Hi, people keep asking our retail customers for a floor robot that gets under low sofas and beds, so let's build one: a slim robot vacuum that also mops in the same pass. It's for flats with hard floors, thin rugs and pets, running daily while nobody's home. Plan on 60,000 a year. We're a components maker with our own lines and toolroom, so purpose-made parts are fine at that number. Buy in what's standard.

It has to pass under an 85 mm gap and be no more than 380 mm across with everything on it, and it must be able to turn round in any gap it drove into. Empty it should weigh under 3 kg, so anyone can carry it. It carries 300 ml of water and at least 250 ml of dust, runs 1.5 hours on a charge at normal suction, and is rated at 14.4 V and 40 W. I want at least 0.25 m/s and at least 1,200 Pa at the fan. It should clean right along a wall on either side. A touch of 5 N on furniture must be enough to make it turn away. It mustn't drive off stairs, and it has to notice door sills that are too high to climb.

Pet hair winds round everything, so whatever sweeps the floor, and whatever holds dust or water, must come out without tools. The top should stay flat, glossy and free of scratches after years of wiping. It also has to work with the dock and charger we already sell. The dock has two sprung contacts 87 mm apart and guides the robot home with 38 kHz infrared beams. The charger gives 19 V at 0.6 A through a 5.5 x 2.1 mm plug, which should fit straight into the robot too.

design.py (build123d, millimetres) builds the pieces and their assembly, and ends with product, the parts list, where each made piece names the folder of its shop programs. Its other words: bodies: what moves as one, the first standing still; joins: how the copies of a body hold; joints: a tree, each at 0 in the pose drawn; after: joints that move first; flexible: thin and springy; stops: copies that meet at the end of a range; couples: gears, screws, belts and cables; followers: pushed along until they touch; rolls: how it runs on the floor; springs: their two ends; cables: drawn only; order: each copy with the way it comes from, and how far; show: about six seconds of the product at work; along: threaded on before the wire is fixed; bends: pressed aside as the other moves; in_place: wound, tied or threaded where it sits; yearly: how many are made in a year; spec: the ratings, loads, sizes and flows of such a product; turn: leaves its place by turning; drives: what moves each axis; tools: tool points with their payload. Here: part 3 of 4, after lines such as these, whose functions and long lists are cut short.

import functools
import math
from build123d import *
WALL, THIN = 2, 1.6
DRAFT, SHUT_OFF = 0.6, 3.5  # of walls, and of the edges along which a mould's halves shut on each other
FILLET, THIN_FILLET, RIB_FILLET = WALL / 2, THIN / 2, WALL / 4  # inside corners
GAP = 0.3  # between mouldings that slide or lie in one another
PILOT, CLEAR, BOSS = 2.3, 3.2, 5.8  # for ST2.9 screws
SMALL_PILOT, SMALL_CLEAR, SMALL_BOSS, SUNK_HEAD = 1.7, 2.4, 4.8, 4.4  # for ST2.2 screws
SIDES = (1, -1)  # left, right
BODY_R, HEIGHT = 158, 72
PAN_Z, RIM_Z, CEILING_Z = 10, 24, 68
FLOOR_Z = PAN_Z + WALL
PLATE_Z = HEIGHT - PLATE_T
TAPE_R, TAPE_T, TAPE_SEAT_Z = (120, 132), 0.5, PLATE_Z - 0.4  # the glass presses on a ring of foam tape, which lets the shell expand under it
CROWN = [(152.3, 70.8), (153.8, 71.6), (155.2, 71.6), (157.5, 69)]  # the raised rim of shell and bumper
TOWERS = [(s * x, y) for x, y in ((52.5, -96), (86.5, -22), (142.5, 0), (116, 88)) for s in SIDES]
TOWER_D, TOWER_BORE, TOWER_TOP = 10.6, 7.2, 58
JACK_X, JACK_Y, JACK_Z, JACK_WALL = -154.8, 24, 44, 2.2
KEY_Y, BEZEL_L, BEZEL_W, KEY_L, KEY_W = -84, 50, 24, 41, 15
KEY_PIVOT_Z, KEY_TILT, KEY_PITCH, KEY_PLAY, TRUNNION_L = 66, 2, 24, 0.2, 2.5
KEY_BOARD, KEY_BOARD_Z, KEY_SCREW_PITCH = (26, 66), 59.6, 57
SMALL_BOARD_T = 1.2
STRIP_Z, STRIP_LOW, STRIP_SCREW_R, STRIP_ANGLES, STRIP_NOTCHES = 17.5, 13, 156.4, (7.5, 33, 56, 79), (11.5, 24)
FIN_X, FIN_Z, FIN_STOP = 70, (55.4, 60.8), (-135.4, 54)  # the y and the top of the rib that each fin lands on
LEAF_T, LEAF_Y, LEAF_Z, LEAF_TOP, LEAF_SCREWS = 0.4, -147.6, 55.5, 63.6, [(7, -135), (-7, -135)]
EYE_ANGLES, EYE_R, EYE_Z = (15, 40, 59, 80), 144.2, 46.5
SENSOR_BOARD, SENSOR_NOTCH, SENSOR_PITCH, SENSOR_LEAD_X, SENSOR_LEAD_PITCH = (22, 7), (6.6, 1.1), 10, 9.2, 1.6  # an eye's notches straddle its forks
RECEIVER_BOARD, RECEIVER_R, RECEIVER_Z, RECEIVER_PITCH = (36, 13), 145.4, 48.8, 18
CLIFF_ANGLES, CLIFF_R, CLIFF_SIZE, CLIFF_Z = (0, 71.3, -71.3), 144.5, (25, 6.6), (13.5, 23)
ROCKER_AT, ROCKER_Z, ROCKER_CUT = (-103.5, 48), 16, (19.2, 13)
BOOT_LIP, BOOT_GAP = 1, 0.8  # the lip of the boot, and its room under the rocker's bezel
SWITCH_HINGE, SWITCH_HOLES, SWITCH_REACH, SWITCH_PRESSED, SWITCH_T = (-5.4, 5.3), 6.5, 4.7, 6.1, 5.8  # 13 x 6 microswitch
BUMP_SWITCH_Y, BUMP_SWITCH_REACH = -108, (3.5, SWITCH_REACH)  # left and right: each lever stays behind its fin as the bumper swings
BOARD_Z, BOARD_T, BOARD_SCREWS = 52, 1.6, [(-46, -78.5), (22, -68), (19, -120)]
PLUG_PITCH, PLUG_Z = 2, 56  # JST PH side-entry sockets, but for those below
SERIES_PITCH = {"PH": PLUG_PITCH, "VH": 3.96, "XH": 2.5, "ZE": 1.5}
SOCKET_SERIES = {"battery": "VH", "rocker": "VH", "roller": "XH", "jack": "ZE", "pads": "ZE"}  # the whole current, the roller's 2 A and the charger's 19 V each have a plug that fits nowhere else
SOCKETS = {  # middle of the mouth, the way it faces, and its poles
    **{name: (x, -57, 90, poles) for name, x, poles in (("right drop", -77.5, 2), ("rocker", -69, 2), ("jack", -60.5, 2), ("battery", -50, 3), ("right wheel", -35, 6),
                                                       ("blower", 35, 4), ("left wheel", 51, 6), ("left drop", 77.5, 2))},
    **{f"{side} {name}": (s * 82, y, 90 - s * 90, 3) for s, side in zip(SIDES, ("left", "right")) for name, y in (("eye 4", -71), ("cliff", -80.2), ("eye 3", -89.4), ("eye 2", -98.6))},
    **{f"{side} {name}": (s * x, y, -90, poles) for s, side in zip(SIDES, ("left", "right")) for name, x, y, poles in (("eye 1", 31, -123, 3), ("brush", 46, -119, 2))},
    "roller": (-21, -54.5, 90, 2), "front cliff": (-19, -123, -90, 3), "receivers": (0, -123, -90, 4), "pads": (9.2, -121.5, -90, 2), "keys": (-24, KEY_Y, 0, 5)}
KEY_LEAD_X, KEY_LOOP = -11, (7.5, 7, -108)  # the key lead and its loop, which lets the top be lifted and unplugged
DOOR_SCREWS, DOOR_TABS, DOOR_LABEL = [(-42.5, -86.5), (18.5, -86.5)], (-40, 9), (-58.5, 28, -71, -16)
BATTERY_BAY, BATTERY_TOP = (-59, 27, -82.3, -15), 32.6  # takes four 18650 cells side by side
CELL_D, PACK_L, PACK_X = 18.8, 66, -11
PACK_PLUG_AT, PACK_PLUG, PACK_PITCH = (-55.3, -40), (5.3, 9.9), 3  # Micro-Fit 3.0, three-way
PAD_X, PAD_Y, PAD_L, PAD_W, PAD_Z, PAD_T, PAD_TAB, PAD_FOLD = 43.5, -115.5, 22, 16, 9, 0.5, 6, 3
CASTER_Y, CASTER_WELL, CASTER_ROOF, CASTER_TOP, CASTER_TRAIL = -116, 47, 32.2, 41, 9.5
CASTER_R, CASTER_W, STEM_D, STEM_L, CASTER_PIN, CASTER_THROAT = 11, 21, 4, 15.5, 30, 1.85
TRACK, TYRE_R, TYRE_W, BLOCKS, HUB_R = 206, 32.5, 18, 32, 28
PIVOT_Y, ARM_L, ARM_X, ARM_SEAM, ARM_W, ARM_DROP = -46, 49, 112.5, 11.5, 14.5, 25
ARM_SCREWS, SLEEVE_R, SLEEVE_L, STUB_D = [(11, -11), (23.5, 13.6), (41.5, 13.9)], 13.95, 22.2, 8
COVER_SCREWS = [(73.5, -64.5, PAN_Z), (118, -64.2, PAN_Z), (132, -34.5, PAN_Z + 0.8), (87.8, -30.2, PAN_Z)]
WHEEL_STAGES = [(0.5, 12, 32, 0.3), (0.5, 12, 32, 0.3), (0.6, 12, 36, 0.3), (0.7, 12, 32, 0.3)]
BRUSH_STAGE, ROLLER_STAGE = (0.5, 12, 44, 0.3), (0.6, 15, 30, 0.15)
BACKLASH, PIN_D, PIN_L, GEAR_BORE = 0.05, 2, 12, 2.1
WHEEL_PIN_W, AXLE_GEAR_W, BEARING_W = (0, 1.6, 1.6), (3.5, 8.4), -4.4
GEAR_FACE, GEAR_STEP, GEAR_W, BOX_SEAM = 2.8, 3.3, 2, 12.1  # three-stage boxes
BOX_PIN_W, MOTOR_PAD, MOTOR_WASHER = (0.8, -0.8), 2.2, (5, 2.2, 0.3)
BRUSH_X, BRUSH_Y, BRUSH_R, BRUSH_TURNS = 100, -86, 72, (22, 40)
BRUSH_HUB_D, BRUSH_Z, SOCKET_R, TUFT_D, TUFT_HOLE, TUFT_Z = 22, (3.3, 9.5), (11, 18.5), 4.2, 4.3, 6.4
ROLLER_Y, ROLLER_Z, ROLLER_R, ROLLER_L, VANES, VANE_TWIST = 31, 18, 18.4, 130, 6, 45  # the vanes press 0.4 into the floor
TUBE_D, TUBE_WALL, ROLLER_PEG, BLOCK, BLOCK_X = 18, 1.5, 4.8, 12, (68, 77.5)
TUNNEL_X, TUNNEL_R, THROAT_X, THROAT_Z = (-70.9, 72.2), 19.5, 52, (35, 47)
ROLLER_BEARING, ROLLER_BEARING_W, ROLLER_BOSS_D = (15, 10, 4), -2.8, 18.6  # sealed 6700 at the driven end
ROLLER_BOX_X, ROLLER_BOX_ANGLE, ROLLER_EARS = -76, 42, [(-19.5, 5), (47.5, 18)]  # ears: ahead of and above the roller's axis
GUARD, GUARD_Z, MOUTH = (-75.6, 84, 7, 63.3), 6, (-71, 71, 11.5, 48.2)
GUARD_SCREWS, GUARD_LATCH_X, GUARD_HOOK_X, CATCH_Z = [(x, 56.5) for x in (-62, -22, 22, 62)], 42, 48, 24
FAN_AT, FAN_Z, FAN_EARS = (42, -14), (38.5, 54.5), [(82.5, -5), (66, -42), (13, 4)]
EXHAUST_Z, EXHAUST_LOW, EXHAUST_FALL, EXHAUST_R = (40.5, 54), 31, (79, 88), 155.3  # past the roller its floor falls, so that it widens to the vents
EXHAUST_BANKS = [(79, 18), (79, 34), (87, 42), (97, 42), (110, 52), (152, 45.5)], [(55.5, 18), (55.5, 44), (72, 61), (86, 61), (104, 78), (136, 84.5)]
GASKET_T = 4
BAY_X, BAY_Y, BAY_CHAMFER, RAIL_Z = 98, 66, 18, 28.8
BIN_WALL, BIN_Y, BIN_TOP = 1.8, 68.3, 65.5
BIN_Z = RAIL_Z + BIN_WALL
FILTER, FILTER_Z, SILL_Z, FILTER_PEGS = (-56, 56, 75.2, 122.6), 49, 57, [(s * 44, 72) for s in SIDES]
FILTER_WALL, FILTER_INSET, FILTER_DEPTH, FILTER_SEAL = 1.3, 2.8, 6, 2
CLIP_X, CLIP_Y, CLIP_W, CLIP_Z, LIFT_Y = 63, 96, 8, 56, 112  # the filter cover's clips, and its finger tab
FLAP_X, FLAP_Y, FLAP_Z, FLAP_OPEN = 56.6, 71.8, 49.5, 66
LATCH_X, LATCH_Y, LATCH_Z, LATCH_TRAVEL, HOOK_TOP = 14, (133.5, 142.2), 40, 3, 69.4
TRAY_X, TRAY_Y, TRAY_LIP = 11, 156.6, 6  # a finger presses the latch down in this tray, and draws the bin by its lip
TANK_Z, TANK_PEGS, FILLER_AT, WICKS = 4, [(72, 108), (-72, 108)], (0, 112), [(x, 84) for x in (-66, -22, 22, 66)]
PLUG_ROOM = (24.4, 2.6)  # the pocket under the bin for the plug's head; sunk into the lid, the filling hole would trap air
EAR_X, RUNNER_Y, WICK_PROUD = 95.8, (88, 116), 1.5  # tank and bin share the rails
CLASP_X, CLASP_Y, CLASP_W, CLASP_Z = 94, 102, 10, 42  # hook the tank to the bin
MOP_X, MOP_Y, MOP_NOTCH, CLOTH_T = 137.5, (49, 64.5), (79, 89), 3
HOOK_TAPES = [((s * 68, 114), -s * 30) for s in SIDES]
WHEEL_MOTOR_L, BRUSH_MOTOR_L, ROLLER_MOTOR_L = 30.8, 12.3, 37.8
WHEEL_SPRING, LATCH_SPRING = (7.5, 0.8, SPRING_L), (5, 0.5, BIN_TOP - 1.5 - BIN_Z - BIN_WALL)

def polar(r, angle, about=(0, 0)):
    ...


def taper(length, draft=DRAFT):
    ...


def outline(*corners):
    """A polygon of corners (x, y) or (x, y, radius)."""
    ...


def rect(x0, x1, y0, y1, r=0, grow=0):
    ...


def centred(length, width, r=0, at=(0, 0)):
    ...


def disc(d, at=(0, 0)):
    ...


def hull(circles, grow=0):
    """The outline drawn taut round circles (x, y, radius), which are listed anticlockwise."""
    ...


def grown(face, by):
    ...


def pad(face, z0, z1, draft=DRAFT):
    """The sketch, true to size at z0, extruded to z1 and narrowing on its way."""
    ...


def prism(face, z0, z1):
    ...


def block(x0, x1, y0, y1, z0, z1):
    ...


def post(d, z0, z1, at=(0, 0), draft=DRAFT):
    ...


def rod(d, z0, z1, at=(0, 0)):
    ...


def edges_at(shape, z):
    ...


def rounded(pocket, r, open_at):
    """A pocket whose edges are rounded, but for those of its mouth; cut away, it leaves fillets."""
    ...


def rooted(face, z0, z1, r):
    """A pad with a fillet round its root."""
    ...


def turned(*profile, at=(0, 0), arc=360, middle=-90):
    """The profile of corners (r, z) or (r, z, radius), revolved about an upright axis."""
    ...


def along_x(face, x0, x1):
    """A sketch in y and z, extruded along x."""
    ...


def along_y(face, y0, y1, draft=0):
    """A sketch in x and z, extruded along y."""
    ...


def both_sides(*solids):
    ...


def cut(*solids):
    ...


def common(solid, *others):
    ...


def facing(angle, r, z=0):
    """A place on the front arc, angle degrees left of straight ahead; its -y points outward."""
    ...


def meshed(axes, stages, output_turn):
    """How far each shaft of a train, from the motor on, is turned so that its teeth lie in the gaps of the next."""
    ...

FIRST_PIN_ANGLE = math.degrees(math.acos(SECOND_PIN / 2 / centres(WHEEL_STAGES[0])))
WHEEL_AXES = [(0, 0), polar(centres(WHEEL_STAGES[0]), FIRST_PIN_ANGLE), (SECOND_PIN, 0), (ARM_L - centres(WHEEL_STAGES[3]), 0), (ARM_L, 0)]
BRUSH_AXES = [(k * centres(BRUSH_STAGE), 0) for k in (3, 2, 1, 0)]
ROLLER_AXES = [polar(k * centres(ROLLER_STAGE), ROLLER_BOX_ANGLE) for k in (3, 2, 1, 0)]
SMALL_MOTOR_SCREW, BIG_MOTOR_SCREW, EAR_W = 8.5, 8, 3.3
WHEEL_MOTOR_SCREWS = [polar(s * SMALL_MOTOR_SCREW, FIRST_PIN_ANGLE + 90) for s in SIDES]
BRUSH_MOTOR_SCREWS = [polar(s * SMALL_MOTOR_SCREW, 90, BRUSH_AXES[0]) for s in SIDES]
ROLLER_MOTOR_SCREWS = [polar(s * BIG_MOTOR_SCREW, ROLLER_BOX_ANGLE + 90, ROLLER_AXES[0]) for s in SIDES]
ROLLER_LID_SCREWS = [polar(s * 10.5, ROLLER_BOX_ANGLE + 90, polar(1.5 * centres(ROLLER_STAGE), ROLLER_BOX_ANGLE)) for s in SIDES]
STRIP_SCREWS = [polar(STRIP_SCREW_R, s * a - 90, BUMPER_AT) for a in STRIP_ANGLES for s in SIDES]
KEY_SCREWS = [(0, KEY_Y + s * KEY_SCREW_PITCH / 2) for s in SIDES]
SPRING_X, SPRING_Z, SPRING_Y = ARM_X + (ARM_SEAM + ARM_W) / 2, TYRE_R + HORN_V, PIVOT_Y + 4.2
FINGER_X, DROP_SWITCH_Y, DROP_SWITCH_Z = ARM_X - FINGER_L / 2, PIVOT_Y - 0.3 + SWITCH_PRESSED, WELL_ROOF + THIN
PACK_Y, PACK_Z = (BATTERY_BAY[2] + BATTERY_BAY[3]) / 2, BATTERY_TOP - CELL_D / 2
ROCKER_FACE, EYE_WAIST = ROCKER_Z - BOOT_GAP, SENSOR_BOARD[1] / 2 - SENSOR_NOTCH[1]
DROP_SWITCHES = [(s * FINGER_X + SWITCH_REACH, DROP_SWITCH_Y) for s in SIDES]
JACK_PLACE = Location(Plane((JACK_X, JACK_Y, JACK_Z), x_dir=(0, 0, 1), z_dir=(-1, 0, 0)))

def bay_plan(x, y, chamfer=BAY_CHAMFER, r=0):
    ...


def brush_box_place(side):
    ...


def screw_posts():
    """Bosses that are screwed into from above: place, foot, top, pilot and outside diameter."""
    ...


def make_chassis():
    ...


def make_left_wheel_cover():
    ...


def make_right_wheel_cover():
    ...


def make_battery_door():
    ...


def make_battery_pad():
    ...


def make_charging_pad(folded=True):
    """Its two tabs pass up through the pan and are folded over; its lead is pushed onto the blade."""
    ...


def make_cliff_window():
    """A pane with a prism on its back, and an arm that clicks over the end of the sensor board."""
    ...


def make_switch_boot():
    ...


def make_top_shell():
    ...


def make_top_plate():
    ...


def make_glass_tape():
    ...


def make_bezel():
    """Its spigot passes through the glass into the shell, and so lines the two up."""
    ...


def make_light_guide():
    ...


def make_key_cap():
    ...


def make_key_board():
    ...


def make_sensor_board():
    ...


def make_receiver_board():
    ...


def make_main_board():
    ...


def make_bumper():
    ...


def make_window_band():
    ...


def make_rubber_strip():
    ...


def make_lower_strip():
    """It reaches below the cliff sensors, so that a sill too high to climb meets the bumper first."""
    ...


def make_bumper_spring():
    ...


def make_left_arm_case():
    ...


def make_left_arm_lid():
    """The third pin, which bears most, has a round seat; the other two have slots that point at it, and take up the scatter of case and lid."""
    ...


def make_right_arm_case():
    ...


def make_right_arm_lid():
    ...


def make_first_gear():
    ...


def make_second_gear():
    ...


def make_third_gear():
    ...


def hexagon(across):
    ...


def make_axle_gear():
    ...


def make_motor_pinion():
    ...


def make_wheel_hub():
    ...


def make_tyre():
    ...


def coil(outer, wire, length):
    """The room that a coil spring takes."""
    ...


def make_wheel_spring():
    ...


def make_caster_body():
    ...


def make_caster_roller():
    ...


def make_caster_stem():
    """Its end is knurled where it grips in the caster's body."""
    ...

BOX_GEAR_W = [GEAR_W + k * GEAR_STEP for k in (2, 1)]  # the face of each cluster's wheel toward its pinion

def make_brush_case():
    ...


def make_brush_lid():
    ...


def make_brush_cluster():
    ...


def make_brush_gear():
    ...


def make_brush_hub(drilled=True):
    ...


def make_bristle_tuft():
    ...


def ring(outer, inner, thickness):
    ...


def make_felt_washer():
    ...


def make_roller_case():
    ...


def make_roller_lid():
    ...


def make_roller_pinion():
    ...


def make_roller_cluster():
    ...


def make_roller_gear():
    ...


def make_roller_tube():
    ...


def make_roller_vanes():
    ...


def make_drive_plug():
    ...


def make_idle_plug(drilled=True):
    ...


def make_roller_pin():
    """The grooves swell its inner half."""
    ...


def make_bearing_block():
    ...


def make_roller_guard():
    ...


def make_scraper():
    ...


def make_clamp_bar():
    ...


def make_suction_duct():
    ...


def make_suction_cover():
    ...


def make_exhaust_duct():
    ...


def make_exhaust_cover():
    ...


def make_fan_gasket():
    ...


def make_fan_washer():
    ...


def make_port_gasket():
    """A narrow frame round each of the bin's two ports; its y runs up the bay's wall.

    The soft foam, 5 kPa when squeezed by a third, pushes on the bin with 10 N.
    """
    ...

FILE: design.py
# Dust bin, water tank and mop

def cassette_plan(inset=0, side=0):
    """The bay's plan less its clearance, round at the rear."""
    with BuildSketch() as plan:
        add(bay_plan(BAY_X - 0.4 - inset - side, BIN_Y + inset, BAY_CHAMFER - 0.4 - 0.6 * inset - side, 6 - inset))
        Circle(CROWN[-1][0] - inset, mode=Mode.INTERSECT)
    face = plan.face()
    return face.fillet_2d(4.5 - inset, face.vertices().sort_by(Axis.Y)[-2:])


def latch_pocket(grow):
    """The room of the latch's body, and of the finger tray behind it."""
    x, tray, y0, y1 = LATCH_X + grow, TRAY_X + grow, LATCH_Y[0] - grow, LATCH_Y[1] + grow
    return outline((-x, y0), (x, y0), (x, y1), (tray, y1), (tray, 160), (-tray, 160), (-tray, y1), (-x, y1))


def clasp_bay(grow=0):
    return rect(CLASP_X - 3.6, BAY_X + 2, CLASP_Y - 7, CLASP_Y + 7, 0, grow)


def clasp_bays():
    """Where finger and thumb reach the tank's clasps."""
    return both_sides(rounded(pad(clasp_bay(), BIN_TOP, CLASP_Z), RIB_FILLET, BIN_TOP))


def bin_mouths():
    """The bevelled mouths of the latch's tray and the clasp bays, and the notch for the filter frame; their edges lean."""
    def mouth(half, sill):
        return pad(outline((2 - half, -2.4), (half - 2, -2.4), (half + 3, 2.6), (-half - 3, 2.6)), sill, BIN_TOP, -SHUT_OFF)
    tray, bay = LATCH_Z - LATCH_TRAVEL, clasp_bay().bounding_box().size.Y / 2
    rear = math.sqrt((CROWN[-1][0] - taper(BIN_TOP - tray)) ** 2 - TRAY_X ** 2)
    return [mouth(TRAY_X + 0.5 - taper(BIN_TOP - tray), tray).moved(Pos(Y=rear)),
            *both_sides(mouth(bay - taper(BIN_TOP - CLASP_Z), CLASP_Z).moved(Location((BAY_X - 0.4 - taper(BIN_TOP - CLASP_Z), CLASP_Y), -90))),
            pad(rect(FILTER[0] - 0.2, FILTER[1] + 0.2, BIN_Y - 1, BIN_Y + 4), SILL_Z, BIN_TOP, -SHUT_OFF)]


def runner(y0, y1, x0, x1):
    """It rides up onto the rail by its sloping nose."""
    return along_x(outline((y0, BIN_Z), (y0, BIN_Z - 0.95), (y0 + 4, RAIL_Z), (y1, RAIL_Z), (y1, BIN_Z)), x0, x1)


def bin_inlet():
    return along_y(rect(2 - THROAT_X, THROAT_X - 2, THROAT_Z[0] + 1, THROAT_Z[1] - 0.5, 1.5), BIN_Y - 1, BIN_Y + BIN_WALL + 0.5)


def make_dust_bin():
    floor = BIN_Z + BIN_WALL
    slot = rect(CLASP_X - 3.2, CLASP_X + 0.1, CLASP_Y - CLASP_W / 2 - GAP, CLASP_Y + CLASP_W / 2 + GAP)
    with BuildPart() as tub:
        add(pad(cassette_plan(), BIN_TOP, BIN_Z))
        room = pad(cassette_plan(BIN_WALL), BIN_TOP, floor)
        cut(rounded(room - [pad(latch_pocket(2.3), floor - 1, BIN_TOP + 1), *both_sides(pad(clasp_bay(1.9), floor - 1, BIN_TOP + 1))], FILLET, BIN_TOP),
            rounded(common(pad(latch_pocket(0.5), BIN_TOP, floor), room), RIB_FILLET, BIN_TOP))
        add([post(3.6, floor - 1, floor + 22, (0, sum(LATCH_Y) / 2)), *(rooted(disc(9, at), floor, floor + 4, RIB_FILLET) for at in TANK_PEGS),  # the spring's peg, sockets for the tank
             rooted(disc(PLUG_ROOM[0] + 2 * BIN_WALL, FILLER_AT), floor, floor + PLUG_ROOM[1], RIB_FILLET),  # the roof over the tank's plug
             *both_sides(pad(rect(FLAP_X + GAP, FLAP_X + 2.5, BIN_Y + 1, FLAP_Y + 3.1), floor - 1, FLAP_Z + 1.4),  # the flap's bearings
                         runner(*RUNNER_Y, EAR_X + GAP, BAY_X - 0.8))])
        cut(bin_inlet(), post(PLUG_ROOM[0], BIN_Z, BIN_Z + PLUG_ROOM[1], FILLER_AT), *(post(6.2, BIN_Z, floor + 2.4, at) for at in TANK_PEGS), *clasp_bays(), *both_sides(pad(slot, CLASP_Z, BIN_Z, -DRAFT)),
            along_x(hull([(FLAP_Y, FLAP_Z, 1.3), (FLAP_Y, FLAP_Z + 3, 1.35)]), -FLAP_X - 3.5, FLAP_X + 3.5),
            common(pad(latch_pocket(0.5), BIN_TOP, LATCH_Z - LATCH_TRAVEL), block(-20, 20, LATCH_Y[1] + 5, 170, 0, HEIGHT)))
        cut(*bin_mouths())
    return tub.part


def filter_plan(grow, front):
    return outline((FILTER[0] - grow, front), (FILTER[1] + grow, front), (FILTER[1] + grow, FILTER[3] + grow, 4 + grow), (FILTER[0] - grow, FILTER[3] + grow, 4 + grow))

def make_bin_deck():
    top, lip, dimple = BIN_TOP + BIN_WALL, BIN_TOP - 3, centred(13, 15, 3, (FILTER[1] + 11, LIFT_Y))
    with BuildPart() as deck:
        add([prism(cassette_plan(), BIN_TOP, top), prism(filter_plan(4.8, BIN_Y + 2.2), lip, BIN_TOP), prism(grown(dimple, THIN), lip, BIN_TOP)])
        add(both_sides(*(block(x0, x1, y0, y1, BIN_TOP - 1.5, BIN_TOP) for x0, x1, y0, y1 in ((BAY_X - 3.6, BAY_X - 2.3, CLASP_Y + 10.5, 118), (66, 76, BIN_Y + 1.9, BIN_Y + 3.2)))))  # locate it for welding
        add(both_sides(pad(rect(FLAP_X + GAP, FLAP_X + 2.3, FLAP_Y - 1.2, FLAP_Y + 3.1), lip + 1, FLAP_Z + 1.5),  # shut the flap into its bearings for good
                       pad(rect(CLIP_X + 0.1, CLIP_X + 1.9, CLIP_Y - CLIP_W / 2 - 1, CLIP_Y + CLIP_W / 2 + 1), BIN_TOP, CLIP_Z)))  # catches for the cover's clips
        cut(prism(filter_plan(0.2, 60), 50, top), pad(filter_plan(0.7, 60), BIN_TOP - 1.5, BIN_TOP - 2.1, 45), prism(filter_plan(3.2, 60), BIN_TOP - 1.5, top), block(-7.3, 7.3, LATCH_Y[1] - 3.85, LATCH_Y[1] + GAP, 60, top),
            prism(dimple, BIN_TOP - 1.5, top), block(FILTER[1], FILTER[1] + 6, LIFT_Y - 5.2, LIFT_Y + 5.2, BIN_TOP, top),
            *both_sides(block(FILTER[1], CLIP_X + 0.1, CLIP_Y - CLIP_W / 2 - 0.1, CLIP_Y + CLIP_W / 2 + 0.1, BIN_TOP, top)))
    return deck.part


def make_bin_flap():
    with BuildPart() as flap:
        add([block(-FLAP_X, FLAP_X, FLAP_Y - 1.2, FLAP_Y, THROAT_Z[0] - 0.5, FLAP_Z), along_x(disc(2.4, (FLAP_Y, FLAP_Z)), -FLAP_X - 3, FLAP_X + 3)])
    return flap.part


def make_filter_frame():
    wall, front, top = FILTER_WALL, FILTER[2], BIN_TOP
    with BuildPart() as frame:
        add([pad(filter_plan(0, front), top, FILTER_Z), pad(rect(*FILTER[:2], BIN_Y, front + 1), top, SILL_Z), prism(filter_plan(3, BIN_Y + 2.2), top - 1.5, top)])
        fillet(edges_at(frame, SILL_Z).sort_by(Axis.Y)[-1], wall / 2)
        fillet(edges_at(frame, top - 1.5).filter_by(lambda edge: edge.center().Y > front and filter_plan(1, front).is_inside((edge @ 0.5) - (0, 0, top - 1.5))), wall / 2)
        cut(rounded(pad(filter_plan(-wall, front + wall), top, FILTER_Z + wall), wall / 2, top), pad(rect(FILTER[0] + wall, FILTER[1] - wall, 60, front + 4), top, SILL_Z + 1.4))
        with BuildSketch(Plane.XY.offset(FILTER_Z)):
            with Locations((0, (front + FILTER[3]) / 2)):
                with GridLocations(17.4, 21, 6, 2):
                    RectangleRounded(15.4, 19, 1.5)
        extrude(amount=wall, mode=Mode.SUBTRACT)
        add([post(5.6, SILL_Z + 1, top, at) for at in FILTER_PEGS])
        cut(*(rod(3.2, SILL_Z + 1.4, top, at) for at in FILTER_PEGS))
    return frame.part


def filter_sheet(thickness, inset):
    with BuildPart() as sheet:
        add(prism(grown(filter_plan(0, FILTER[2]), -inset), 0, thickness))
    return sheet.part


def make_foam_filter():
    return filter_sheet(2, FILTER_WALL + 0.15)


def make_hepa_filter():
    pleats, depth, rim = 24, FILTER_DEPTH, FILTER_INSET + 1.6
    x0, x1, y0, y1 = FILTER[0] + rim, FILTER[1] - rim, FILTER[2] + rim, FILTER[3] - rim
    fold = [(x0 - 0.5 + (x1 - x0 + 1) * k / (2 * pleats), 0.1 + (depth - 1.4) * (k % 2)) for k in range(2 * pleats + 1)]
    with BuildPart() as element:
        add(filter_sheet(depth, FILTER_INSET))
        cut(block(x0, x1, y0, y1, 0, depth))
        add(along_y(outline(*fold, *((x, z + 1.2) for x, z in fold[::-1])), y0 - 0.3, y1 + 0.3))
    return element.part


def make_filter_seal():
    """Foam tape round the element's edge, which the frame squeezes by 30 %."""
    with BuildPart() as tape:
        add(filter_sheet(FILTER_DEPTH, FILTER_INSET - FILTER_SEAL))
        cut(filter_sheet(FILTER_DEPTH, FILTER_INSET))
    return tape.part


def make_filter_cover():
    """Two clips hold it and the filter frame in the deck; their 45 degree backs let go at a pull of 8 N each."""
    top, y0, y1 = BIN_TOP + BIN_WALL, CLIP_Y - CLIP_W / 2, CLIP_Y + CLIP_W / 2
    clip = outline((CLIP_X, BIN_TOP), (CLIP_X - 1.3, BIN_TOP), (CLIP_X - 1.15, CLIP_Z - 2.8), (CLIP_X - 0.3, CLIP_Z - 2.8), (CLIP_X + 0.75, CLIP_Z - 0.9), (CLIP_X + 0.75, CLIP_Z - 0.6), (CLIP_X - 0.12, CLIP_Z + 0.27))
    with BuildPart() as cover:
        add([prism(filter_plan(3, BIN_Y), BIN_TOP, top), prism(filter_plan(-1.45, FILTER[2]), BIN_TOP - 2.5, BIN_TOP), prism(centred(10, 10, 2, (FILTER[1] + 4.5, LIFT_Y)), BIN_TOP, top)])
        add(both_sides(block(FILTER[1], CLIP_X, y0, y1, BIN_TOP, top), common(along_y(clip, y0, y1), pad(rect(FILTER[1], BAY_X, y0, y1), BIN_TOP, FILTER_Z, SHUT_OFF))))
        cut(prism(filter_plan(-2.7, 60), BIN_TOP - 3, BIN_TOP))
        add([post(2.4, BIN_TOP + 0.5, FILTER_Z + 9.3, (s * (FILTER[1] - 3.4), y)) for s in SIDES for y in (82, 114)])  # hold the filter down
        add([turned((0, BIN_TOP), (1.5, BIN_TOP), (1.5, BIN_TOP - 2.6), (1.1, BIN_TOP - 3), (0, BIN_TOP - 3), at=at) for at in FILTER_PEGS])
    return cover.part


def make_bin_latch():
    y0, y1 = LATCH_Y
    hook = outline((y1 - 3.7, BIN_TOP - 1), (y1, BIN_TOP - 1), (y1 - 0.05, HOOK_TOP), (y1 - 1, HOOK_TOP), (y1 - 3.65, CEILING_Z - 0.6))
    with BuildPart() as latch:
        add([pad(rect(-LATCH_X, LATCH_X, y0, y1 + 0.2, 1), LATCH_Z, BIN_TOP), pad(rect(-TRAY_X, TRAY_X, y1 - 2, TRAY_Y, 2), LATCH_Z, LATCH_Z + TRAY_LIP),
             common(along_x(hook, -8, 8), pad(rect(-7, 7, y0, 160), BIN_TOP - 1, HEIGHT))])
        cut(rounded(pad(rect(1.4 - LATCH_X, LATCH_X - 1.4, y0 + 1.3, y1 - 1.1, 0.9), LATCH_Z, BIN_TOP - 1.5), RIB_FILLET, LATCH_Z),
            rounded(pad(rect(1.4 - TRAY_X, TRAY_X - 1.4, y1 + 0.3, TRAY_Y - THIN, 1), LATCH_Z + TRAY_LIP, LATCH_Z + WALL), THIN_FILLET, LATCH_Z + TRAY_LIP))
    return latch.part


def make_latch_spring():
    return coil(*LATCH_SPRING)


def mop_plan(inset=0):
    wing, middle = MOP_Y
    half = [(MOP_X, 175), (MOP_X, wing, 9), (MOP_NOTCH[1], wing, 6), (MOP_NOTCH[0], middle, 8)]
    with BuildSketch() as plan:
        add(outline(*((-x, *rest) for x, *rest in half), *half[::-1]))
        Circle(BODY_R + 0.5, mode=Mode.INTERSECT)
    face = plan.face()
    face = face.fillet_2d(20, face.vertices().sort_by(Axis.Y)[-2:])
    return grown(face, -inset)


def make_water_tank():
    floor = TANK_Z + BIN_WALL
    with BuildPart() as tank:
        add([prism(mop_plan(0.7), TANK_Z, floor), common(rooted(cassette_plan(0, 4), floor, RAIL_Z, FILLET), prism(mop_plan(0.7), floor, RAIL_Z))])
        cut(rounded(pad(cassette_plan(2.1, 4), RAIL_Z, floor), FILLET, RAIL_Z))
        add([rooted(disc(9, at), floor, TANK_Z + 4.5, RIB_FILLET) for at in WICKS] + [rooted(rect(x - 0.8, x + 0.8, 98, 128), floor, floor + 12, RIB_FILLET) for x in (-44, 44)])  # wick sockets and baffles
        cut(*(rod(5.3, TANK_Z, TANK_Z + 4 - WICK_PROUD, at) for at in WICKS), *(rod(1.5, TANK_Z, TANK_Z + 6, at) for at in WICKS))
    return tank.part


def make_tank_lid():
    y0, y1 = CLASP_Y - CLASP_W / 2, CLASP_Y + CLASP_W / 2
    clasp = outline((CLASP_X - 1.75, BIN_Z), (CLASP_X, BIN_Z), (CLASP_X - 0.12, CLASP_Z + 0.1), (CLASP_X + 0.8, CLASP_Z + 0.1), (CLASP_X + 0.8, CLASP_Z + 0.5),
                    (CLASP_X - 0.15, CLASP_Z + 3.5), (CLASP_X - 0.2, CLASP_Z + 8), (CLASP_X - 1.6, CLASP_Z + 8))
    with BuildPart() as lid:
        add([prism(cassette_plan(0, 4), RAIL_Z, BIN_Z), prism(cassette_plan(2.2, 4), RAIL_Z - 1.5, RAIL_Z)])
        cut(prism(cassette_plan(3.5, 4), RAIL_Z - 1.5, RAIL_Z))
        # The bin draws it by the pegs and carries it by the clasps; the ears hang it on the rails
        add([post(6, BIN_Z, BIN_Z + 4, at) for at in TANK_PEGS])
        add(both_sides(runner(RUNNER_Y[0], y0 - 0.2, BAY_X - 6, EAR_X), runner(y1 + 0.2, RUNNER_Y[1], BAY_X - 6, EAR_X), block(BAY_X - 6, CLASP_X, y0, y1, RAIL_Z, BIN_Z),
                       common(along_y(clasp, y0, y1), pad(rect(BAY_X - 10, BAY_X, y0, y1), BIN_Z, CLASP_Z + 9, SHUT_OFF))))
        cut(rod(14, 20, BIN_Z, FILLER_AT), *(post(2.8, RAIL_Z, BIN_Z + 2.6, at) for at in TANK_PEGS))
    return lid.part


def make_tank_plug():
    with BuildPart() as plug:
        add([turned((0, 2), (9.5, 2), (9.5, 0), (7.3, 0), (7.3, -1.85), (7.8, -2.3), (7.8, -2.7), (6.5, -4), (5, -4), (5.2, 0), (0, 0)), prism(centred(5, 5, 1, (9, 0)), 0.8, 2)])
        cut(rod(1.3, -1, 3))  # lets air in as the water drips out
    return plug.part


def make_wick():
    with BuildPart() as wick:
        Cylinder(3, 4, align=(Align.CENTER, Align.CENTER, Align.MIN))
    return wick.part


def make_fastening_tape():
    with BuildPart() as tape:
        with BuildSketch():
            RectangleRounded(90, 20, 3)
        extrude(amount=0.45)
    return tape.part


def make_mop_cloth():
    with BuildPart() as cloth:
        add(prism(mop_plan(0.6), 0, CLOTH_T))
    return cloth.part


def make_cloth_binding():
    with BuildPart() as binding:
        add(prism(mop_plan(), -0.1, CLOTH_T + 0.3))
        cut(prism(mop_plan(0.6), 0.2, CLOTH_T - 0.1), prism(mop_plan(3.5), -1, CLOTH_T + 1))
    return binding.part


# Bought parts

def screw(d, length, head, height, sunk=False, point=0.3):
    """A cross-recessed screw; a countersunk one has its origin in the top of its head."""
    top = 0 if sunk else height
    crown = [(head / 2, 0), (head / 2, -0.1), (d / 2, -0.1 - (head - d) / 2)] if sunk else [(head / 3, height), (head / 2, height / 2), (head / 2, 0), (d / 2, 0)]
    with BuildPart() as part:
        add(turned((0, top), *crown, (d / 2, point - length), (max(d / 2 - point * 0.8, 0.2), -length), (0, -length)))
        with PolarLocations(0, 2, 0, 180):
            add(along_x(outline((-0.3 * head, top), (0.3 * head, top), (0.05 * head, top - 0.28 * head), (-0.05 * head, top - 0.28 * head)), -0.07 * head, 0.07 * head), mode=Mode.SUBTRACT)
    return part.part


def make_case_screw():
    return screw(2.9, 9.5, 5.5, 2.4, point=2.3)


def make_small_screw():
    return screw(2.2, 6.5, 4.2, 1.8, point=1.8)


def make_sunk_screw():
    return screw(2.2, 8, SUNK_HEAD, 0, True, 1.8)


def make_motor_screw():
    return screw(2, 4, 4, 1.6)


def make_roller_motor_screw():
    return screw(2.5, 5, 5, 2.1)


def dowel(d, length):
    with BuildPart() as pin:
        Cylinder(d / 2, length, align=(Align.CENTER, Align.CENTER, Align.MIN))
        chamfer(pin.edges().filter_by(GeomType.CIRCLE), 0.1 * d)
    return pin.part


def can(d, length, boss, shaft, screws, thread):
    """A brushed motor with its front on z = 0 and its screws along x."""
    with BuildPart() as motor:
        add(turned((0, boss[1]), (boss[0] / 2, boss[1]), (boss[0] / 2, 0), (d / 2, 0, 1), (d / 2, 2.5 - length), (d / 2 - 0.3, 2.5 - length), (d / 2 - 0.3, -length), (0, -length)))
        add([block(-1, 1, s * (d / 2 - 4) - 0.2, s * (d / 2 - 4) + 0.2, -length - 2.5, -length) for s in SIDES])  # terminals
        cut(rod(shaft + 0.06, -length, boss[1]), *(rod(thread, -3, 0, (s * screws, 0)) for s in SIDES))
    return motor.part


def make_wheel_motor():
    with BuildPart() as motor:
        add(can(24.4, WHEEL_MOTOR_L, (6, 1.2), 2, SMALL_MOTOR_SCREW, 2))
        add([ring(24, 4, 1.2).moved(Pos(Z=-WHEEL_MOTOR_L - 2.7)), block(7, 11, -4.5, 4.5, -WHEEL_MOTOR_L - 7, -WHEEL_MOTOR_L - 2.6)])  # Hall board and its six-way socket
    return motor.part


def make_wheel_rotor():
    with BuildPart() as rotor:
        add([rod(2, -WHEEL_MOTOR_L - 6, 8), rod(12, -WHEEL_MOTOR_L - 6, -WHEEL_MOTOR_L - 3.5)])  # shaft and magnet disc
    return rotor.part


def make_brush_motor():
    return can(24.4, BRUSH_MOTOR_L, (6, 1.2), 2, SMALL_MOTOR_SCREW, 2)


def make_roller_motor():
    return can(27.7, ROLLER_MOTOR_L, (10, 2), 2.3, BIG_MOTOR_SCREW, 2.5)


def shaft(d, inside, length):
    """Knurled where the pinion sits."""
    with BuildPart() as rotor:
        add(rod(d, -inside, length))
    return rotor.part


def fan_plan(grow=0):
    return hull([(*FAN_AT, 28 + grow), (FAN_AT[0] + 6.2, FAN_AT[1] + 2, 29 + grow)])


def make_blower():
    low, high = FAN_Z
    x0, x1, y = EXHAUST_BANKS[1][0][0] + 1.9, EXHAUST_BANKS[0][0][0] - 1.9, EXHAUST_BANKS[0][0][1] + 3
    z0, z1 = EXHAUST_Z[0] + THIN + 0.1, EXHAUST_Z[1] - 0.1
    with BuildPart() as blower:
        add([prism(fan_plan(), low, high), along_y(rect(x0, x1, z0, z1, FILLET), FAN_AT[1] + 4, y), rod(24, low - 14, low, FAN_AT), *(prism(hull([(*at, 4), (*FAN_AT, 8)]), low, low + WALL) for at in FAN_EARS)])
        cut(prism(fan_plan(-1.5), low + 1.5, high - 1.5), block(x0 + 1, x1 - 1, FAN_AT[1] + 4, y, z0 + 1, z1 - 1), rod(27, high - 2, high, FAN_AT),
            rod(3.06, low - 12, low + 2, FAN_AT), *(rod(CLEAR, low, high, at) for at in FAN_EARS))
    return blower.part


def make_impeller():
    low, high = FAN_Z[0] + 2.2, FAN_Z[1] - 2.2
    blade = outline((11, -0.5), (18, -5), (22, -11.5), (22.6, -10.8), (18.6, -4.3), (11.3, 0.4))
    with BuildPart() as impeller:
        add([rod(3, FAN_Z[0] - 12, low), turned((0, low), (25.5, low), (25.5, low + 1), (8, low + 1), (2, low + 7), (0, low + 7)), ring(51, 26, 1).moved(Pos(Z=high - 1))])
        with PolarLocations(0, 9):
            add(prism(blade, low + 0.5, high - 0.5))
    return impeller.part


def make_battery():
    with BuildPart() as pack:
        add([along_y(disc(CELL_D, ((k - 1.5) * (CELL_D - 0.3), 0)), -PACK_L / 2, PACK_L / 2) for k in range(4)])  # 18650 cells in their sleeve
        add(block(-1.5 * CELL_D, 1.5 * CELL_D, -PACK_L / 2, PACK_L / 2, -7.5, 7.5))
        add(block(-2 * CELL_D - 1.5, -1.9 * CELL_D, -28, 28, -6, 6))  # protection board
    return pack.part


def pack_poles():
    return [rod(1.7, -20, 20, (0, k * PACK_PITCH)) for k in (-1, 0, 1)]


def make_pack_socket():
    """Snaps into the battery bay's roof, whose underside is z = 0."""
    x, y = (size / 2 for size in PACK_PLUG)
    wedge = along_x(outline((y - 0.1, WALL + 0.02), (y + 0.7, WALL + 0.4), (y - 0.1, 8)), -1.5, 1.5)
    with BuildPart() as housing:
        add([block(-x, x, -y, y, -2, 14.9), block(-2, 2, -y - 2, y + 2, -1, 0), wedge, wedge.mirror(Plane.XZ), along_y(outline((x, -2), (x + 0.6, -1.2), (x, -1.2)), -1.5, 1.5)])
        cut(block(-2, 2, 0.6 - y, y - 0.6, -2, 4.3), *pack_poles())
    return housing.part


def make_pack_plug():
    x, y = (size / 2 for size in PACK_PLUG)
    latch = outline((x, -7), (x + 1.4, -7), (x + 1.4, -0.2), (x + 0.6, -0.2), (x + 0.05, -1.15), (x + 0.7, -1.15), (x + 0.7, -6), (x, -6))
    with BuildPart() as housing:
        add([block(-x, x, -y, y, -9.8, -2), block(-1.95, 1.95, 0.65 - y, y - 0.65, -2, 4.2), along_y(latch, -1.5, 1.5)])
        cut(*pack_poles())
    return housing.part


def make_microswitch():
    with BuildPart() as case:
        add([prism(rect(-6.4, 6.4, -1.5, 5, 0.4), 0, SWITCH_T), *(along_x(outline((-1, 2.6), (-3, 2.6), (-3, 0), (-3.6, 0), (-3.6, 3.2), (-1, 3.2)), x - 0.5, x + 0.5) for x in (-5.08, 0, 5.08))])
        cut(*(rod(2, 0, SWITCH_T, (s * SWITCH_HOLES / 2, 0)) for s in SIDES), block(-2.75, -0.25, 2.2, 5, 2.05, 3.75), rod(1.3, 1.2, 4.6, SWITCH_HINGE))
    return case.part


def make_switch_lever():
    with BuildPart() as lever:
        with Locations(Location((*SWITCH_HINGE, SWITCH_T / 2), 12.5)):
            Cylinder(0.6, 3.2)
            Box(10.8, 0.3, 3.2, align=(Align.MIN, Align.CENTER, Align.CENTER))
        add(along_y(disc(1.6, (-1.5, SWITCH_T / 2)), 4, 6.07))  # plunger
    return lever.part


def make_key_switch():
    with BuildPart() as body:
        add([block(-3, 3, -3, 3, 0, 3.5), *(block(-4.5, 4.5, y - 0.35, y + 0.35, 0, 0.3) for y in (-2.25, 2.25))])
        cut(rod(3.7, 2.2, 4))
    return body.part


def make_key_button():
    with BuildPart() as button:
        add(rod(3.5, 2.7, 5))
    return button.part


def make_rocker_housing():
    (length, width), panel = ROCKER_CUT, WALL + BOOT_GAP
    with BuildPart() as housing:
        add([prism(centred(21, 15, 1), 0, 2), prism(centred(length - 0.3, width - 0.3), -12.5, 0), *(block(x - 0.4, x + 0.4, -2.4, 2.4, -20, -12.5) for x in (0, 7))])
        add(both_sides(along_y(outline((length / 2 - 0.2, -panel - 0.02), (length / 2 + 0.55, -panel - 0.4), (length / 2 - 0.2, -9)), -2.9, 2.9)))  # snap wedges
        cut(prism(centred(length - 2.3, width - 1.7), -4.6, 2), along_y(disc(1.3, (0, 1)), -6.1, 6.1))
    return housing.part


def make_rocker():
    with BuildPart() as rocker:
        with Locations(Location((0, 0, 1), (0, 10, 0))):
            add([along_y(outline((0, 1.2), (7.9, 2.1), (8, -2), (-8, -2), (-7.9, 2.1)), -5.5, 5.5), along_y(disc(1.2), -6.05, 6.05)])
    return rocker.part


def make_charging_socket():
    with BuildPart() as socket:
        add(turned((0, -7), (0, -13), (3.25, -13), (3.25, -8), (4, -8), (4, 0), (5, 0), (5, 2), (2.9, 2), (2.9, -7)))
        add(rod(2, -7, 0))
    return socket.part


def make_socket_nut():
    with BuildPart() as nut:
        add(prism(hexagon(10), 0, 2))
        cut(rod(8, 0, 2))
    return nut.part


# Where the pieces sit

DOWN = Rot(X=180)
ROLLER_BOX = Location(Plane((ROLLER_BOX_X, ROLLER_Y, ROLLER_Z), x_dir=(0, -1, 0), z_dir=(-1, 0, 0)))
WHEEL_TURNS, ROLLER_TURNS = meshed(WHEEL_AXES, WHEEL_STAGES, 0), meshed(ROLLER_AXES, [ROLLER_STAGE] * 3, 0)
CASTER_AT = (0, CASTER_Y + CASTER_TRAIL, CASTER_R)
KEY_TOP = KEY_BOARD_Z + SMALL_BOARD_T
SWITCHES = [*(Location((*at, DROP_SWITCH_Z), 180) for at in DROP_SWITCHES), *(Location((s * FIN_X + reach, BUMP_SWITCH_Y, BOARD_Z + BOARD_T), 180) for s, reach in zip(SIDES, BUMP_SWITCH_REACH))]
EYES = [facing(s * a, EYE_R, EYE_Z) * Rot(X=90) * Rot(Z=90 + 90 * s * end) for a, end in zip(EYE_ANGLES, (1, -1, 1, -1)) for s in SIDES]
CLIFF_EYES = [facing(a, CLIFF_R, CLIFF_Z[1] + SMALL_BOARD_T) * DOWN * Rot(Z=180 * (a <= 0)) for a in CLIFF_ANGLES]
RECEIVERS = facing(0, RECEIVER_R, RECEIVER_Z) * Rot(X=90)


def on_arm(side, at=(0, 0), w=0, turn=0):
    return Location(Plane((side * ARM_X, PIVOT_Y, TYRE_R), x_dir=(0, 1, 0), z_dir=(side, 0, 0))) * Location((at[0], side * at[1], w), side * turn)


def on_brush_box(side, at=(0, 0), w=0, turn=0):
    return brush_box_place(side) * Location((*at, w), turn)


def on_roller_box(at=(0, 0), w=0, turn=0):
    return ROLLER_BOX * Location((*at, w), turn)


def on_roller(x, way=1):
    return Location(Plane((x, ROLLER_Y, ROLLER_Z), x_dir=(0, -1, 0), z_dir=(way, 0, 0)))


def on_brush(side, turn=0):
    return Location((side * BRUSH_X, BRUSH_Y), BRUSH_TURNS[side < 0] + turn)


def brush_turns(side):
    return meshed(BRUSH_AXES, [BRUSH_STAGE] * 3, BRUSH_TURNS[side < 0] - brush_box_place(side).orientation.Z)


if __name__ == "__main__":
    case_screw, small_screw, sunk_screw, motor_screw = make_case_screw(), make_small_screw(), make_sunk_screw(), make_motor_screw()
    sensor, pinion, brush_cluster, roller_cluster, tuft = make_sensor_board(), make_motor_pinion(), make_brush_cluster(), make_roller_cluster(), make_bristle_tuft()
    pin, switch, lever = dowel(PIN_D, PIN_L), make_microswitch(), make_switch_lever()

    def copies(piece, places):
        return [place * piece for place in places]

    def on_arms(piece, k=0, w=0, turn=None):
        return copies(piece, [on_arm(s, WHEEL_AXES[k], w, WHEEL_TURNS[k] if turn is None else turn) for s in SIDES])

    assembly = Compound(children=[
        Pos() * make_chassis(),  # Chassis-1
        Pos() * make_left_wheel_cover(),  # Left wheel cover-1
        Pos() * make_right_wheel_cover(),  # Right wheel cover-1
        Pos() * make_battery_door(),  # Battery door-1
        Pos(PACK_X, PACK_Y, FLOOR_Z) * make_battery_pad(),  # Battery pad-1
        Pos(PACK_X, PACK_Y, PACK_Z) * make_battery(),  # Battery-1
        Pos(*PACK_PLUG_AT, BATTERY_TOP) * make_pack_socket(),  # Battery socket-1
        Pos(*PACK_PLUG_AT, BATTERY_TOP) * make_pack_plug(),  # Battery plug-1
        *copies(make_charging_pad(), [Location((s * PAD_X, PAD_Y, PAD_Z), 90 - 90 * s) for s in SIDES]),  # Charging pad
        *copies(make_cliff_window(), [facing(a, CLIFF_R, CLIFF_Z[0]) * Rot(Z=turn) for a in CLIFF_ANGLES for turn in (0, 180)]),  # Cliff window
        *copies(sensor, CLIFF_EYES + EYES),  # Sensor board
        RECEIVERS * make_receiver_board(),  # Receiver board-1
        Pos(*ROCKER_AT, ROCKER_FACE) * DOWN * make_rocker_housing(),  # Power switch-1
        Pos(*ROCKER_AT, ROCKER_FACE) * DOWN * make_rocker(),  # Power rocker-1
        Pos(*ROCKER_AT, ROCKER_FACE) * DOWN * make_switch_boot(),  # Switch boot-1
        Pos(Z=BOARD_Z) * make_main_board(),  # Main board-1
        *copies(switch, SWITCHES),  # Microswitch
        *copies(lever, SWITCHES),  # Switch lever

        Pos() * make_top_shell(),  # Top shell-1
        Pos(Z=TAPE_SEAT_Z) * make_glass_tape(),  # Glass tape-1
        Pos(Z=PLATE_Z) * make_top_plate(),  # Top plate-1
        Pos(0, KEY_Y, HEIGHT) * make_bezel(),  # Bezel-1
        Pos(Y=KEY_Y) * make_light_guide(),  # Light guide-1
        Pos(Y=KEY_Y) * make_key_cap(),  # Key cap-1
        Pos(0, KEY_Y, KEY_BOARD_Z) * make_key_board(),  # Key board-1
        *copies(make_key_switch(), [Pos(0, KEY_Y + s * KEY_PITCH / 2, KEY_TOP) for s in SIDES]),  # Key switch
        *copies(make_key_button(), [Pos(0, KEY_Y + s * KEY_PITCH / 2, KEY_TOP) for s in SIDES]),  # Key button
        JACK_PLACE * make_charging_socket(),  # Charging socket-1
        JACK_PLACE * Pos(Z=-JACK_WALL - 2) * make_socket_nut(),  # Socket nut-1

        Pos() * make_bumper(),  # Bumper-1
        Pos() * make_window_band(),  # Window band-1
        Pos() * make_rubber_strip(),  # Rubber strip-1
        Pos() * make_lower_strip(),  # Lower strip-1
        Pos() * make_bumper_spring(),  # Bumper spring-1

        Pos(Y=CASTER_Y) * make_caster_body(),  # Caster body-1
        Pos(0, CASTER_Y, CASTER_TOP + 0.1) * make_caster_stem(),  # Caster stem-1
        Pos(*CASTER_AT) * Rot(Y=90) * make_caster_roller(),  # Caster roller-1
        Pos(*CASTER_AT) * Rot(Y=90) * Pos(Z=-CASTER_PIN / 2) * dowel(PIN_D, CASTER_PIN),  # Caster pin-1

        on_arm(1) * make_left_arm_case(),  # Left arm case-1
        on_arm(1) * make_left_arm_lid(),  # Left arm lid-1
        on_arm(-1) * make_right_arm_case(),  # Right arm case-1
        on_arm(-1) * make_right_arm_lid(),  # Right arm lid-1
        *on_arms(make_wheel_motor(), turn=FIRST_PIN_ANGLE + 90),  # Wheel motor
        *on_arms(make_wheel_rotor()),  # Wheel rotor
        *on_arms(pinion, 0, THIN + GAP),  # Motor pinion
        *on_arms(make_first_gear(), 1),  # First gear
        *on_arms(make_second_gear(), 2),  # Second gear
        *on_arms(make_third_gear(), 3),  # Third gear
        *on_arms(make_axle_gear(), 4),  # Axle gear
        *on_arms(ring(16, 11, 5), 4, BEARING_W),  # Bearing outer ring
        *on_arms(ring(10.6, 8, 5), 4, BEARING_W),  # Bearing inner ring
        *on_arms(make_wheel_hub(), 4),  # Wheel hub
        *on_arms(make_tyre(), 4, TRACK / 2 - ARM_X),  # Tyre
        *copies(pin, [on_arm(s, at, w) for s in SIDES for at, w in zip(WHEEL_AXES[1:4], WHEEL_PIN_W)]),  # Gear pin
        *copies(make_wheel_spring(), [Pos(s * SPRING_X, SPRING_Y, SPRING_Z) * Rot(X=-90) for s in SIDES]),  # Wheel spring

        *copies(make_brush_case(), [on_brush_box(s) for s in SIDES]),  # Brush gear case
        *copies(make_brush_lid(), [on_brush_box(s) for s in SIDES]),  # Brush gear lid
        *copies(make_brush_motor(), [on_brush_box(s, BRUSH_AXES[0], BOX_SEAM + THIN, 90) * DOWN for s in SIDES]),  # Brush motor
        *copies(shaft(2, BRUSH_MOTOR_L, 8), [on_brush_box(s, BRUSH_AXES[0], BOX_SEAM + THIN) * DOWN for s in SIDES]),  # Brush rotor
        *copies(pinion, [on_brush_box(s, BRUSH_AXES[0], BOX_SEAM - 0.2, brush_turns(s)[0]) * DOWN for s in SIDES]),  # Motor pinion
        *copies(brush_cluster, [on_brush_box(s, BRUSH_AXES[k], BOX_GEAR_W[k - 1], brush_turns(s)[k]) for s in SIDES for k in (1, 2)]),  # Brush cluster gear
        *copies(make_brush_gear(), [on_brush_box(s, turn=brush_turns(s)[3]) for s in SIDES]),  # Brush output gear
        *copies(pin, [on_brush_box(s, at, w) for s in SIDES for at, w in zip(BRUSH_AXES[1:3], BOX_PIN_W)]),  # Gear pin
        *copies(make_felt_washer(), [on_brush(s) * Pos(Z=BRUSH_Z[1] + 1) for s in SIDES]),  # Felt washer
        *copies(make_brush_hub(), [on_brush(s) for s in SIDES]),  # Brush hub
        *copies(tuft, [on_brush(s, 120 * k) for s in SIDES for k in range(3)]),  # Bristle tuft

        on_roller_box() * make_roller_case(),  # Roller gear case-1
        on_roller_box() * make_roller_lid(),  # Roller gear lid-1
        on_roller_box(ROLLER_AXES[0], 0, ROLLER_BOX_ANGLE + 90) * make_roller_motor(),  # Roller motor-1
        on_roller_box(ROLLER_AXES[0]) * shaft(2.3, ROLLER_MOTOR_L, 12),  # Roller rotor-1
        on_roller_box(ROLLER_AXES[0], BOX_GEAR_W[0] - GAP, ROLLER_TURNS[0]) * make_roller_pinion(),  # Roller pinion-1
        *copies(roller_cluster, [on_roller_box(ROLLER_AXES[k], BOX_GEAR_W[k - 1], ROLLER_TURNS[k]) for k in (1, 2)]),  # Roller cluster gear
        on_roller_box() * make_roller_gear(),  # Roller output gear-1
        on_roller_box(w=ROLLER_BEARING_W) * ring(ROLLER_BEARING[0], 12.4, ROLLER_BEARING[2]),  # Roller bearing outer ring-1
        on_roller_box(w=ROLLER_BEARING_W) * ring(12.2, *ROLLER_BEARING[1:]),  # Roller bearing inner ring-1
        *copies(pin, [on_roller_box(at, w) for at, w in zip(ROLLER_AXES[1:3], BOX_PIN_W)]),  # Gear pin
        on_roller(-ROLLER_L / 2) * make_roller_tube(),  # Roller tube-1
        on_roller(-ROLLER_L / 2) * make_roller_vanes(),  # Roller vanes-1
        on_roller(-ROLLER_L / 2, -1) * make_drive_plug(),  # Drive plug-1
        on_roller(ROLLER_L / 2) * make_idle_plug(),  # Idle plug-1
        on_roller(ROLLER_L / 2 - 8) * make_roller_pin(),  # Roller pin-1
        on_roller(BLOCK_X[0]) * make_bearing_block(),  # Bearing block-1
        on_roller(BLOCK_X[0]) * ring(6, 3.04, 6),  # Roller bush-1
        Pos() * make_roller_guard(),  # Roller guard-1
        Pos() * make_scraper(),  # Scraper-1
        Pos() * make_clamp_bar(),  # Clamp bar-1

        Pos() * make_blower(),  # Blower-1
        Pos(*FAN_AT) * make_impeller(),  # Impeller-1
        *copies(make_fan_washer(), [Pos(*at, FAN_Z[0] - 1) for at in FAN_EARS]),  # Fan washer
        Pos(*FAN_AT, FAN_Z[1]) * make_fan_gasket(),  # Fan gasket-1
        Pos() * make_suction_duct(),  # Suction duct-1
        Pos() * make_suction_cover(),  # Suction duct cover-1
        Pos() * make_exhaust_duct(),  # Exhaust duct-1
        Pos() * make_exhaust_cover(),  # Exhaust duct cover-1

        Pos(0, BAY_Y + GASKET_T + taper(RAIL_Z), 0) * Rot(X=90 + DRAFT) * make_port_gasket(),  # Port gasket-1

        Pos() * make_dust_bin(),  # Dust bin-1
        Pos() * make_bin_deck(),  # Bin deck-1
        Pos() * make_bin_flap(),  # Bin flap-1
        Pos() * make_bin_latch(),  # Bin latch-1
        Pos(0, sum(LATCH_Y) / 2, BIN_Z + BIN_WALL) * make_latch_spring(),  # Latch spring-1
        Pos() * make_filter_frame(),  # Filter frame-1
        Pos(Z=FILTER_Z + FILTER_WALL) * make_foam_filter(),  # Foam filter-1
        Pos(Z=FILTER_Z + FILTER_WALL + 2) * make_hepa_filter(),  # HEPA filter-1
        Pos(Z=FILTER_Z + FILTER_WALL + 2) * make_filter_seal(),  # Filter seal-1
        Pos() * make_filter_cover(),  # Filter cover-1
        Pos() * make_water_tank(),  # Water tank-1
        Pos() * make_tank_lid(),  # Tank lid-1
        Pos(*FILLER_AT, BIN_Z) * Rot(Z=90) * make_tank_plug(),  # Tank plug-1
        *copies(make_wick(), [Pos(*at, TANK_Z - WICK_PROUD) for at in WICKS]),  # Wick
        *copies(make_fastening_tape(), [Location((*at, TANK_Z - 0.45), turn) for at, turn in HOOK_TAPES]),  # Hook tape
        *copies(make_fastening_tape(), [Location((*at, TANK_Z - 0.9), turn) for at, turn in HOOK_TAPES]),  # Loop tape
        Pos(Z=TANK_Z - 0.9 - CLOTH_T) * make_mop_cloth(),  # Mop cloth-1
        Pos(Z=TANK_Z - 0.9 - CLOTH_T) * make_cloth_binding(),  # Cloth binding-1

        *copies(case_screw, [Pos(*at, TOWER_TOP - WALL) * DOWN for at in TOWERS]),  # Case screw
        *copies(case_screw, [Pos(*at, top + grip) for (at, _, top, _, _), grip in zip(screw_posts(), [WALL + THIN] * 4 + [WALL] * 2 + [WALL + 1] * 3 + [THIN] * 7)]),  # Case screw
        *copies(case_screw, [on_arm(s, WHEEL_AXES[4], 2.5 - TYRE_W) * DOWN for s in SIDES]),  # Case screw
        *copies(small_screw, [Pos(*at, LEAF_Z + LEAF_T) for at in LEAF_SCREWS] + [Pos(*at, KEY_BOARD_Z) * DOWN for at in KEY_SCREWS]),  # Small screw
        *copies(sunk_screw, [Pos(s * x, y, z) * DOWN for s in SIDES for x, y, z in COVER_SCREWS]),  # Countersunk screw
        *copies(sunk_screw, [Pos(*at, z) * DOWN for places, z in ((DOOR_SCREWS, PAN_Z), (GUARD_SCREWS, GUARD_Z), (STRIP_SCREWS, STRIP_Z)) for at in places]),  # Countersunk screw
        *copies(sunk_screw, [on_arm(s, at, ARM_W) for s in SIDES for at in ARM_SCREWS] + [on_roller_box(at, BOX_SEAM + THIN) for at in ROLLER_LID_SCREWS]),  # Countersunk screw
        *copies(ring(*MOTOR_WASHER), [on_arm(s, at, THIN) for s in SIDES for at in WHEEL_MOTOR_SCREWS]),  # Motor washer
        *copies(motor_screw, [on_arm(s, at, THIN + MOTOR_WASHER[2]) for s in SIDES for at in WHEEL_MOTOR_SCREWS] + [on_brush_box(s, at, BOX_SEAM) * DOWN for s in SIDES for at in BRUSH_MOTOR_SCREWS]),  # Motor screw
        *copies(make_roller_motor_screw(), [on_roller_box(at, MOTOR_PAD) for at in ROLLER_MOTOR_SCREWS]),  # Roller motor screw
    ])


# Cables; those of the small boards are soldered in before the boards are fitted

def lead(d, colour, *corners, ends_on="frame"):
    """A cable that runs straight from corner to corner and rounds each at more than three diameters."""
    points = [Vector(c) for c in corners]
    ways = [(b - a).normalized() for a, b in zip(points, points[1:])]
    through = [(points[0], ways[0])]
    for corner, before, after in zip(points[1:], ways, ways[1:]):
        reach = 3.3 * d * math.tan(math.radians(before.get_angle(after)) / 2)
        if before != after:
            through += [(corner - before * reach, before), (corner + after * reach, after)]
    stations = [["frame", list(at), list(way)] for at, way in through] + [[ends_on, list(points[-1]), list(ways[-1])]]
    return {"d": d, "finish": f"{colour} plastic", "through": stations}


def from_socket(name, run, across=0):
    """The mouth of a socket, or one pole of it, and the corner that lies run further out."""
    x, y, angle, _ = SOCKETS[name]
    pitch = SERIES_PITCH[SOCKET_SERIES.get(name, "PH")]
    return [(*polar(r, angle, (x + across * pitch, y)), PLUG_Z) for r in (0, run)]


def harness(name, run, *corners, row=None, ends_on="frame"):
    """One core for each pole of a socket, side by side; row is the step from pole 1 to pole 2 at the far end."""
    *_, angle, poles = SOCKETS[name]
    points = [Vector(c) for c in (*from_socket(name, run), *corners)]
    ways = [(b - a).normalized() for a, b in zip(points, points[1:])]
    step = Vector(polar(PLUG_PITCH, angle + 90))
    steps = [step]
    for before, after in zip(ways, ways[1:]):
        steps += [step - before * (step.dot(before + after) / before.dot(before + after))]
        step = steps[-1] - after * steps[-1].dot(after)
    steps += [step]
    if row:
        steps[-1] = row
        if step.get_angle(row) > HALF_TWIST:
            points.insert(-1, (points[-2] + points[-1]) / 2)
            steps.insert(-1, (step.normalized() + row.normalized()).normalized() * row.length)
    return [lead(CORE, CORE_COLOURS[k], *(p + s * (k - (poles - 1) / 2) for p, s in zip(points, steps)), ends_on=ends_on) for k in range(poles)]


def spot(place, x=0, y=0, z=0):
    return tuple((place * Pos(x, y, z)).position)


def to_eye(name, run, k, *corners):
    return harness(name, run, *corners, spot(EYES[k], SENSOR_LEAD_X, 0, -9), spot(EYES[k], SENSOR_LEAD_X), row=EYES[k].y_axis.direction * SENSOR_LEAD_PITCH)


def to_cliff(name, run, k, corner, z):
    return harness(name, run, corner, *down_onto(spot(CLIFF_EYES[k], SENSOR_LEAD_X), z), row=CLIFF_EYES[k].y_axis.direction * SENSOR_LEAD_PITCH)


def down_onto(at, z):
    return (*at[:2], z), at


CORE, WIRE, POWER = 0.9, 1.1, 1.4
HALF_TWIST = 110  # cores that turn over further than this on their last run wind round one another
CORE_COLOURS, POLES = ("red", "white", "black", "yellow", "blue", "green"), ((-0.5, "red"), (0.5, "black"))
run, loop_x, loop_y = KEY_LOOP
CABLES = [*harness("keys", run, (SOCKETS["keys"][0] + run, loop_y, PLUG_Z), (loop_x, loop_y, PLUG_Z), (loop_x, KEY_Y, PLUG_Z), (KEY_LEAD_X, KEY_Y, PLUG_Z), (KEY_LEAD_X, KEY_Y, KEY_BOARD_Z)),
          *to_cliff("front cliff", 10, 0, (-19, -133, 42), 36),
          *harness("receivers", 6.3, (0, SOCKETS["receivers"][1] - 6.3, RECEIVER_Z), spot(RECEIVERS)),
          *harness("blower", 9.5, (SOCKETS["blower"][0], -47.5, 31), (*polar(12, -100, FAN_AT), 31), row=Vector(polar(1.2, 170)))]
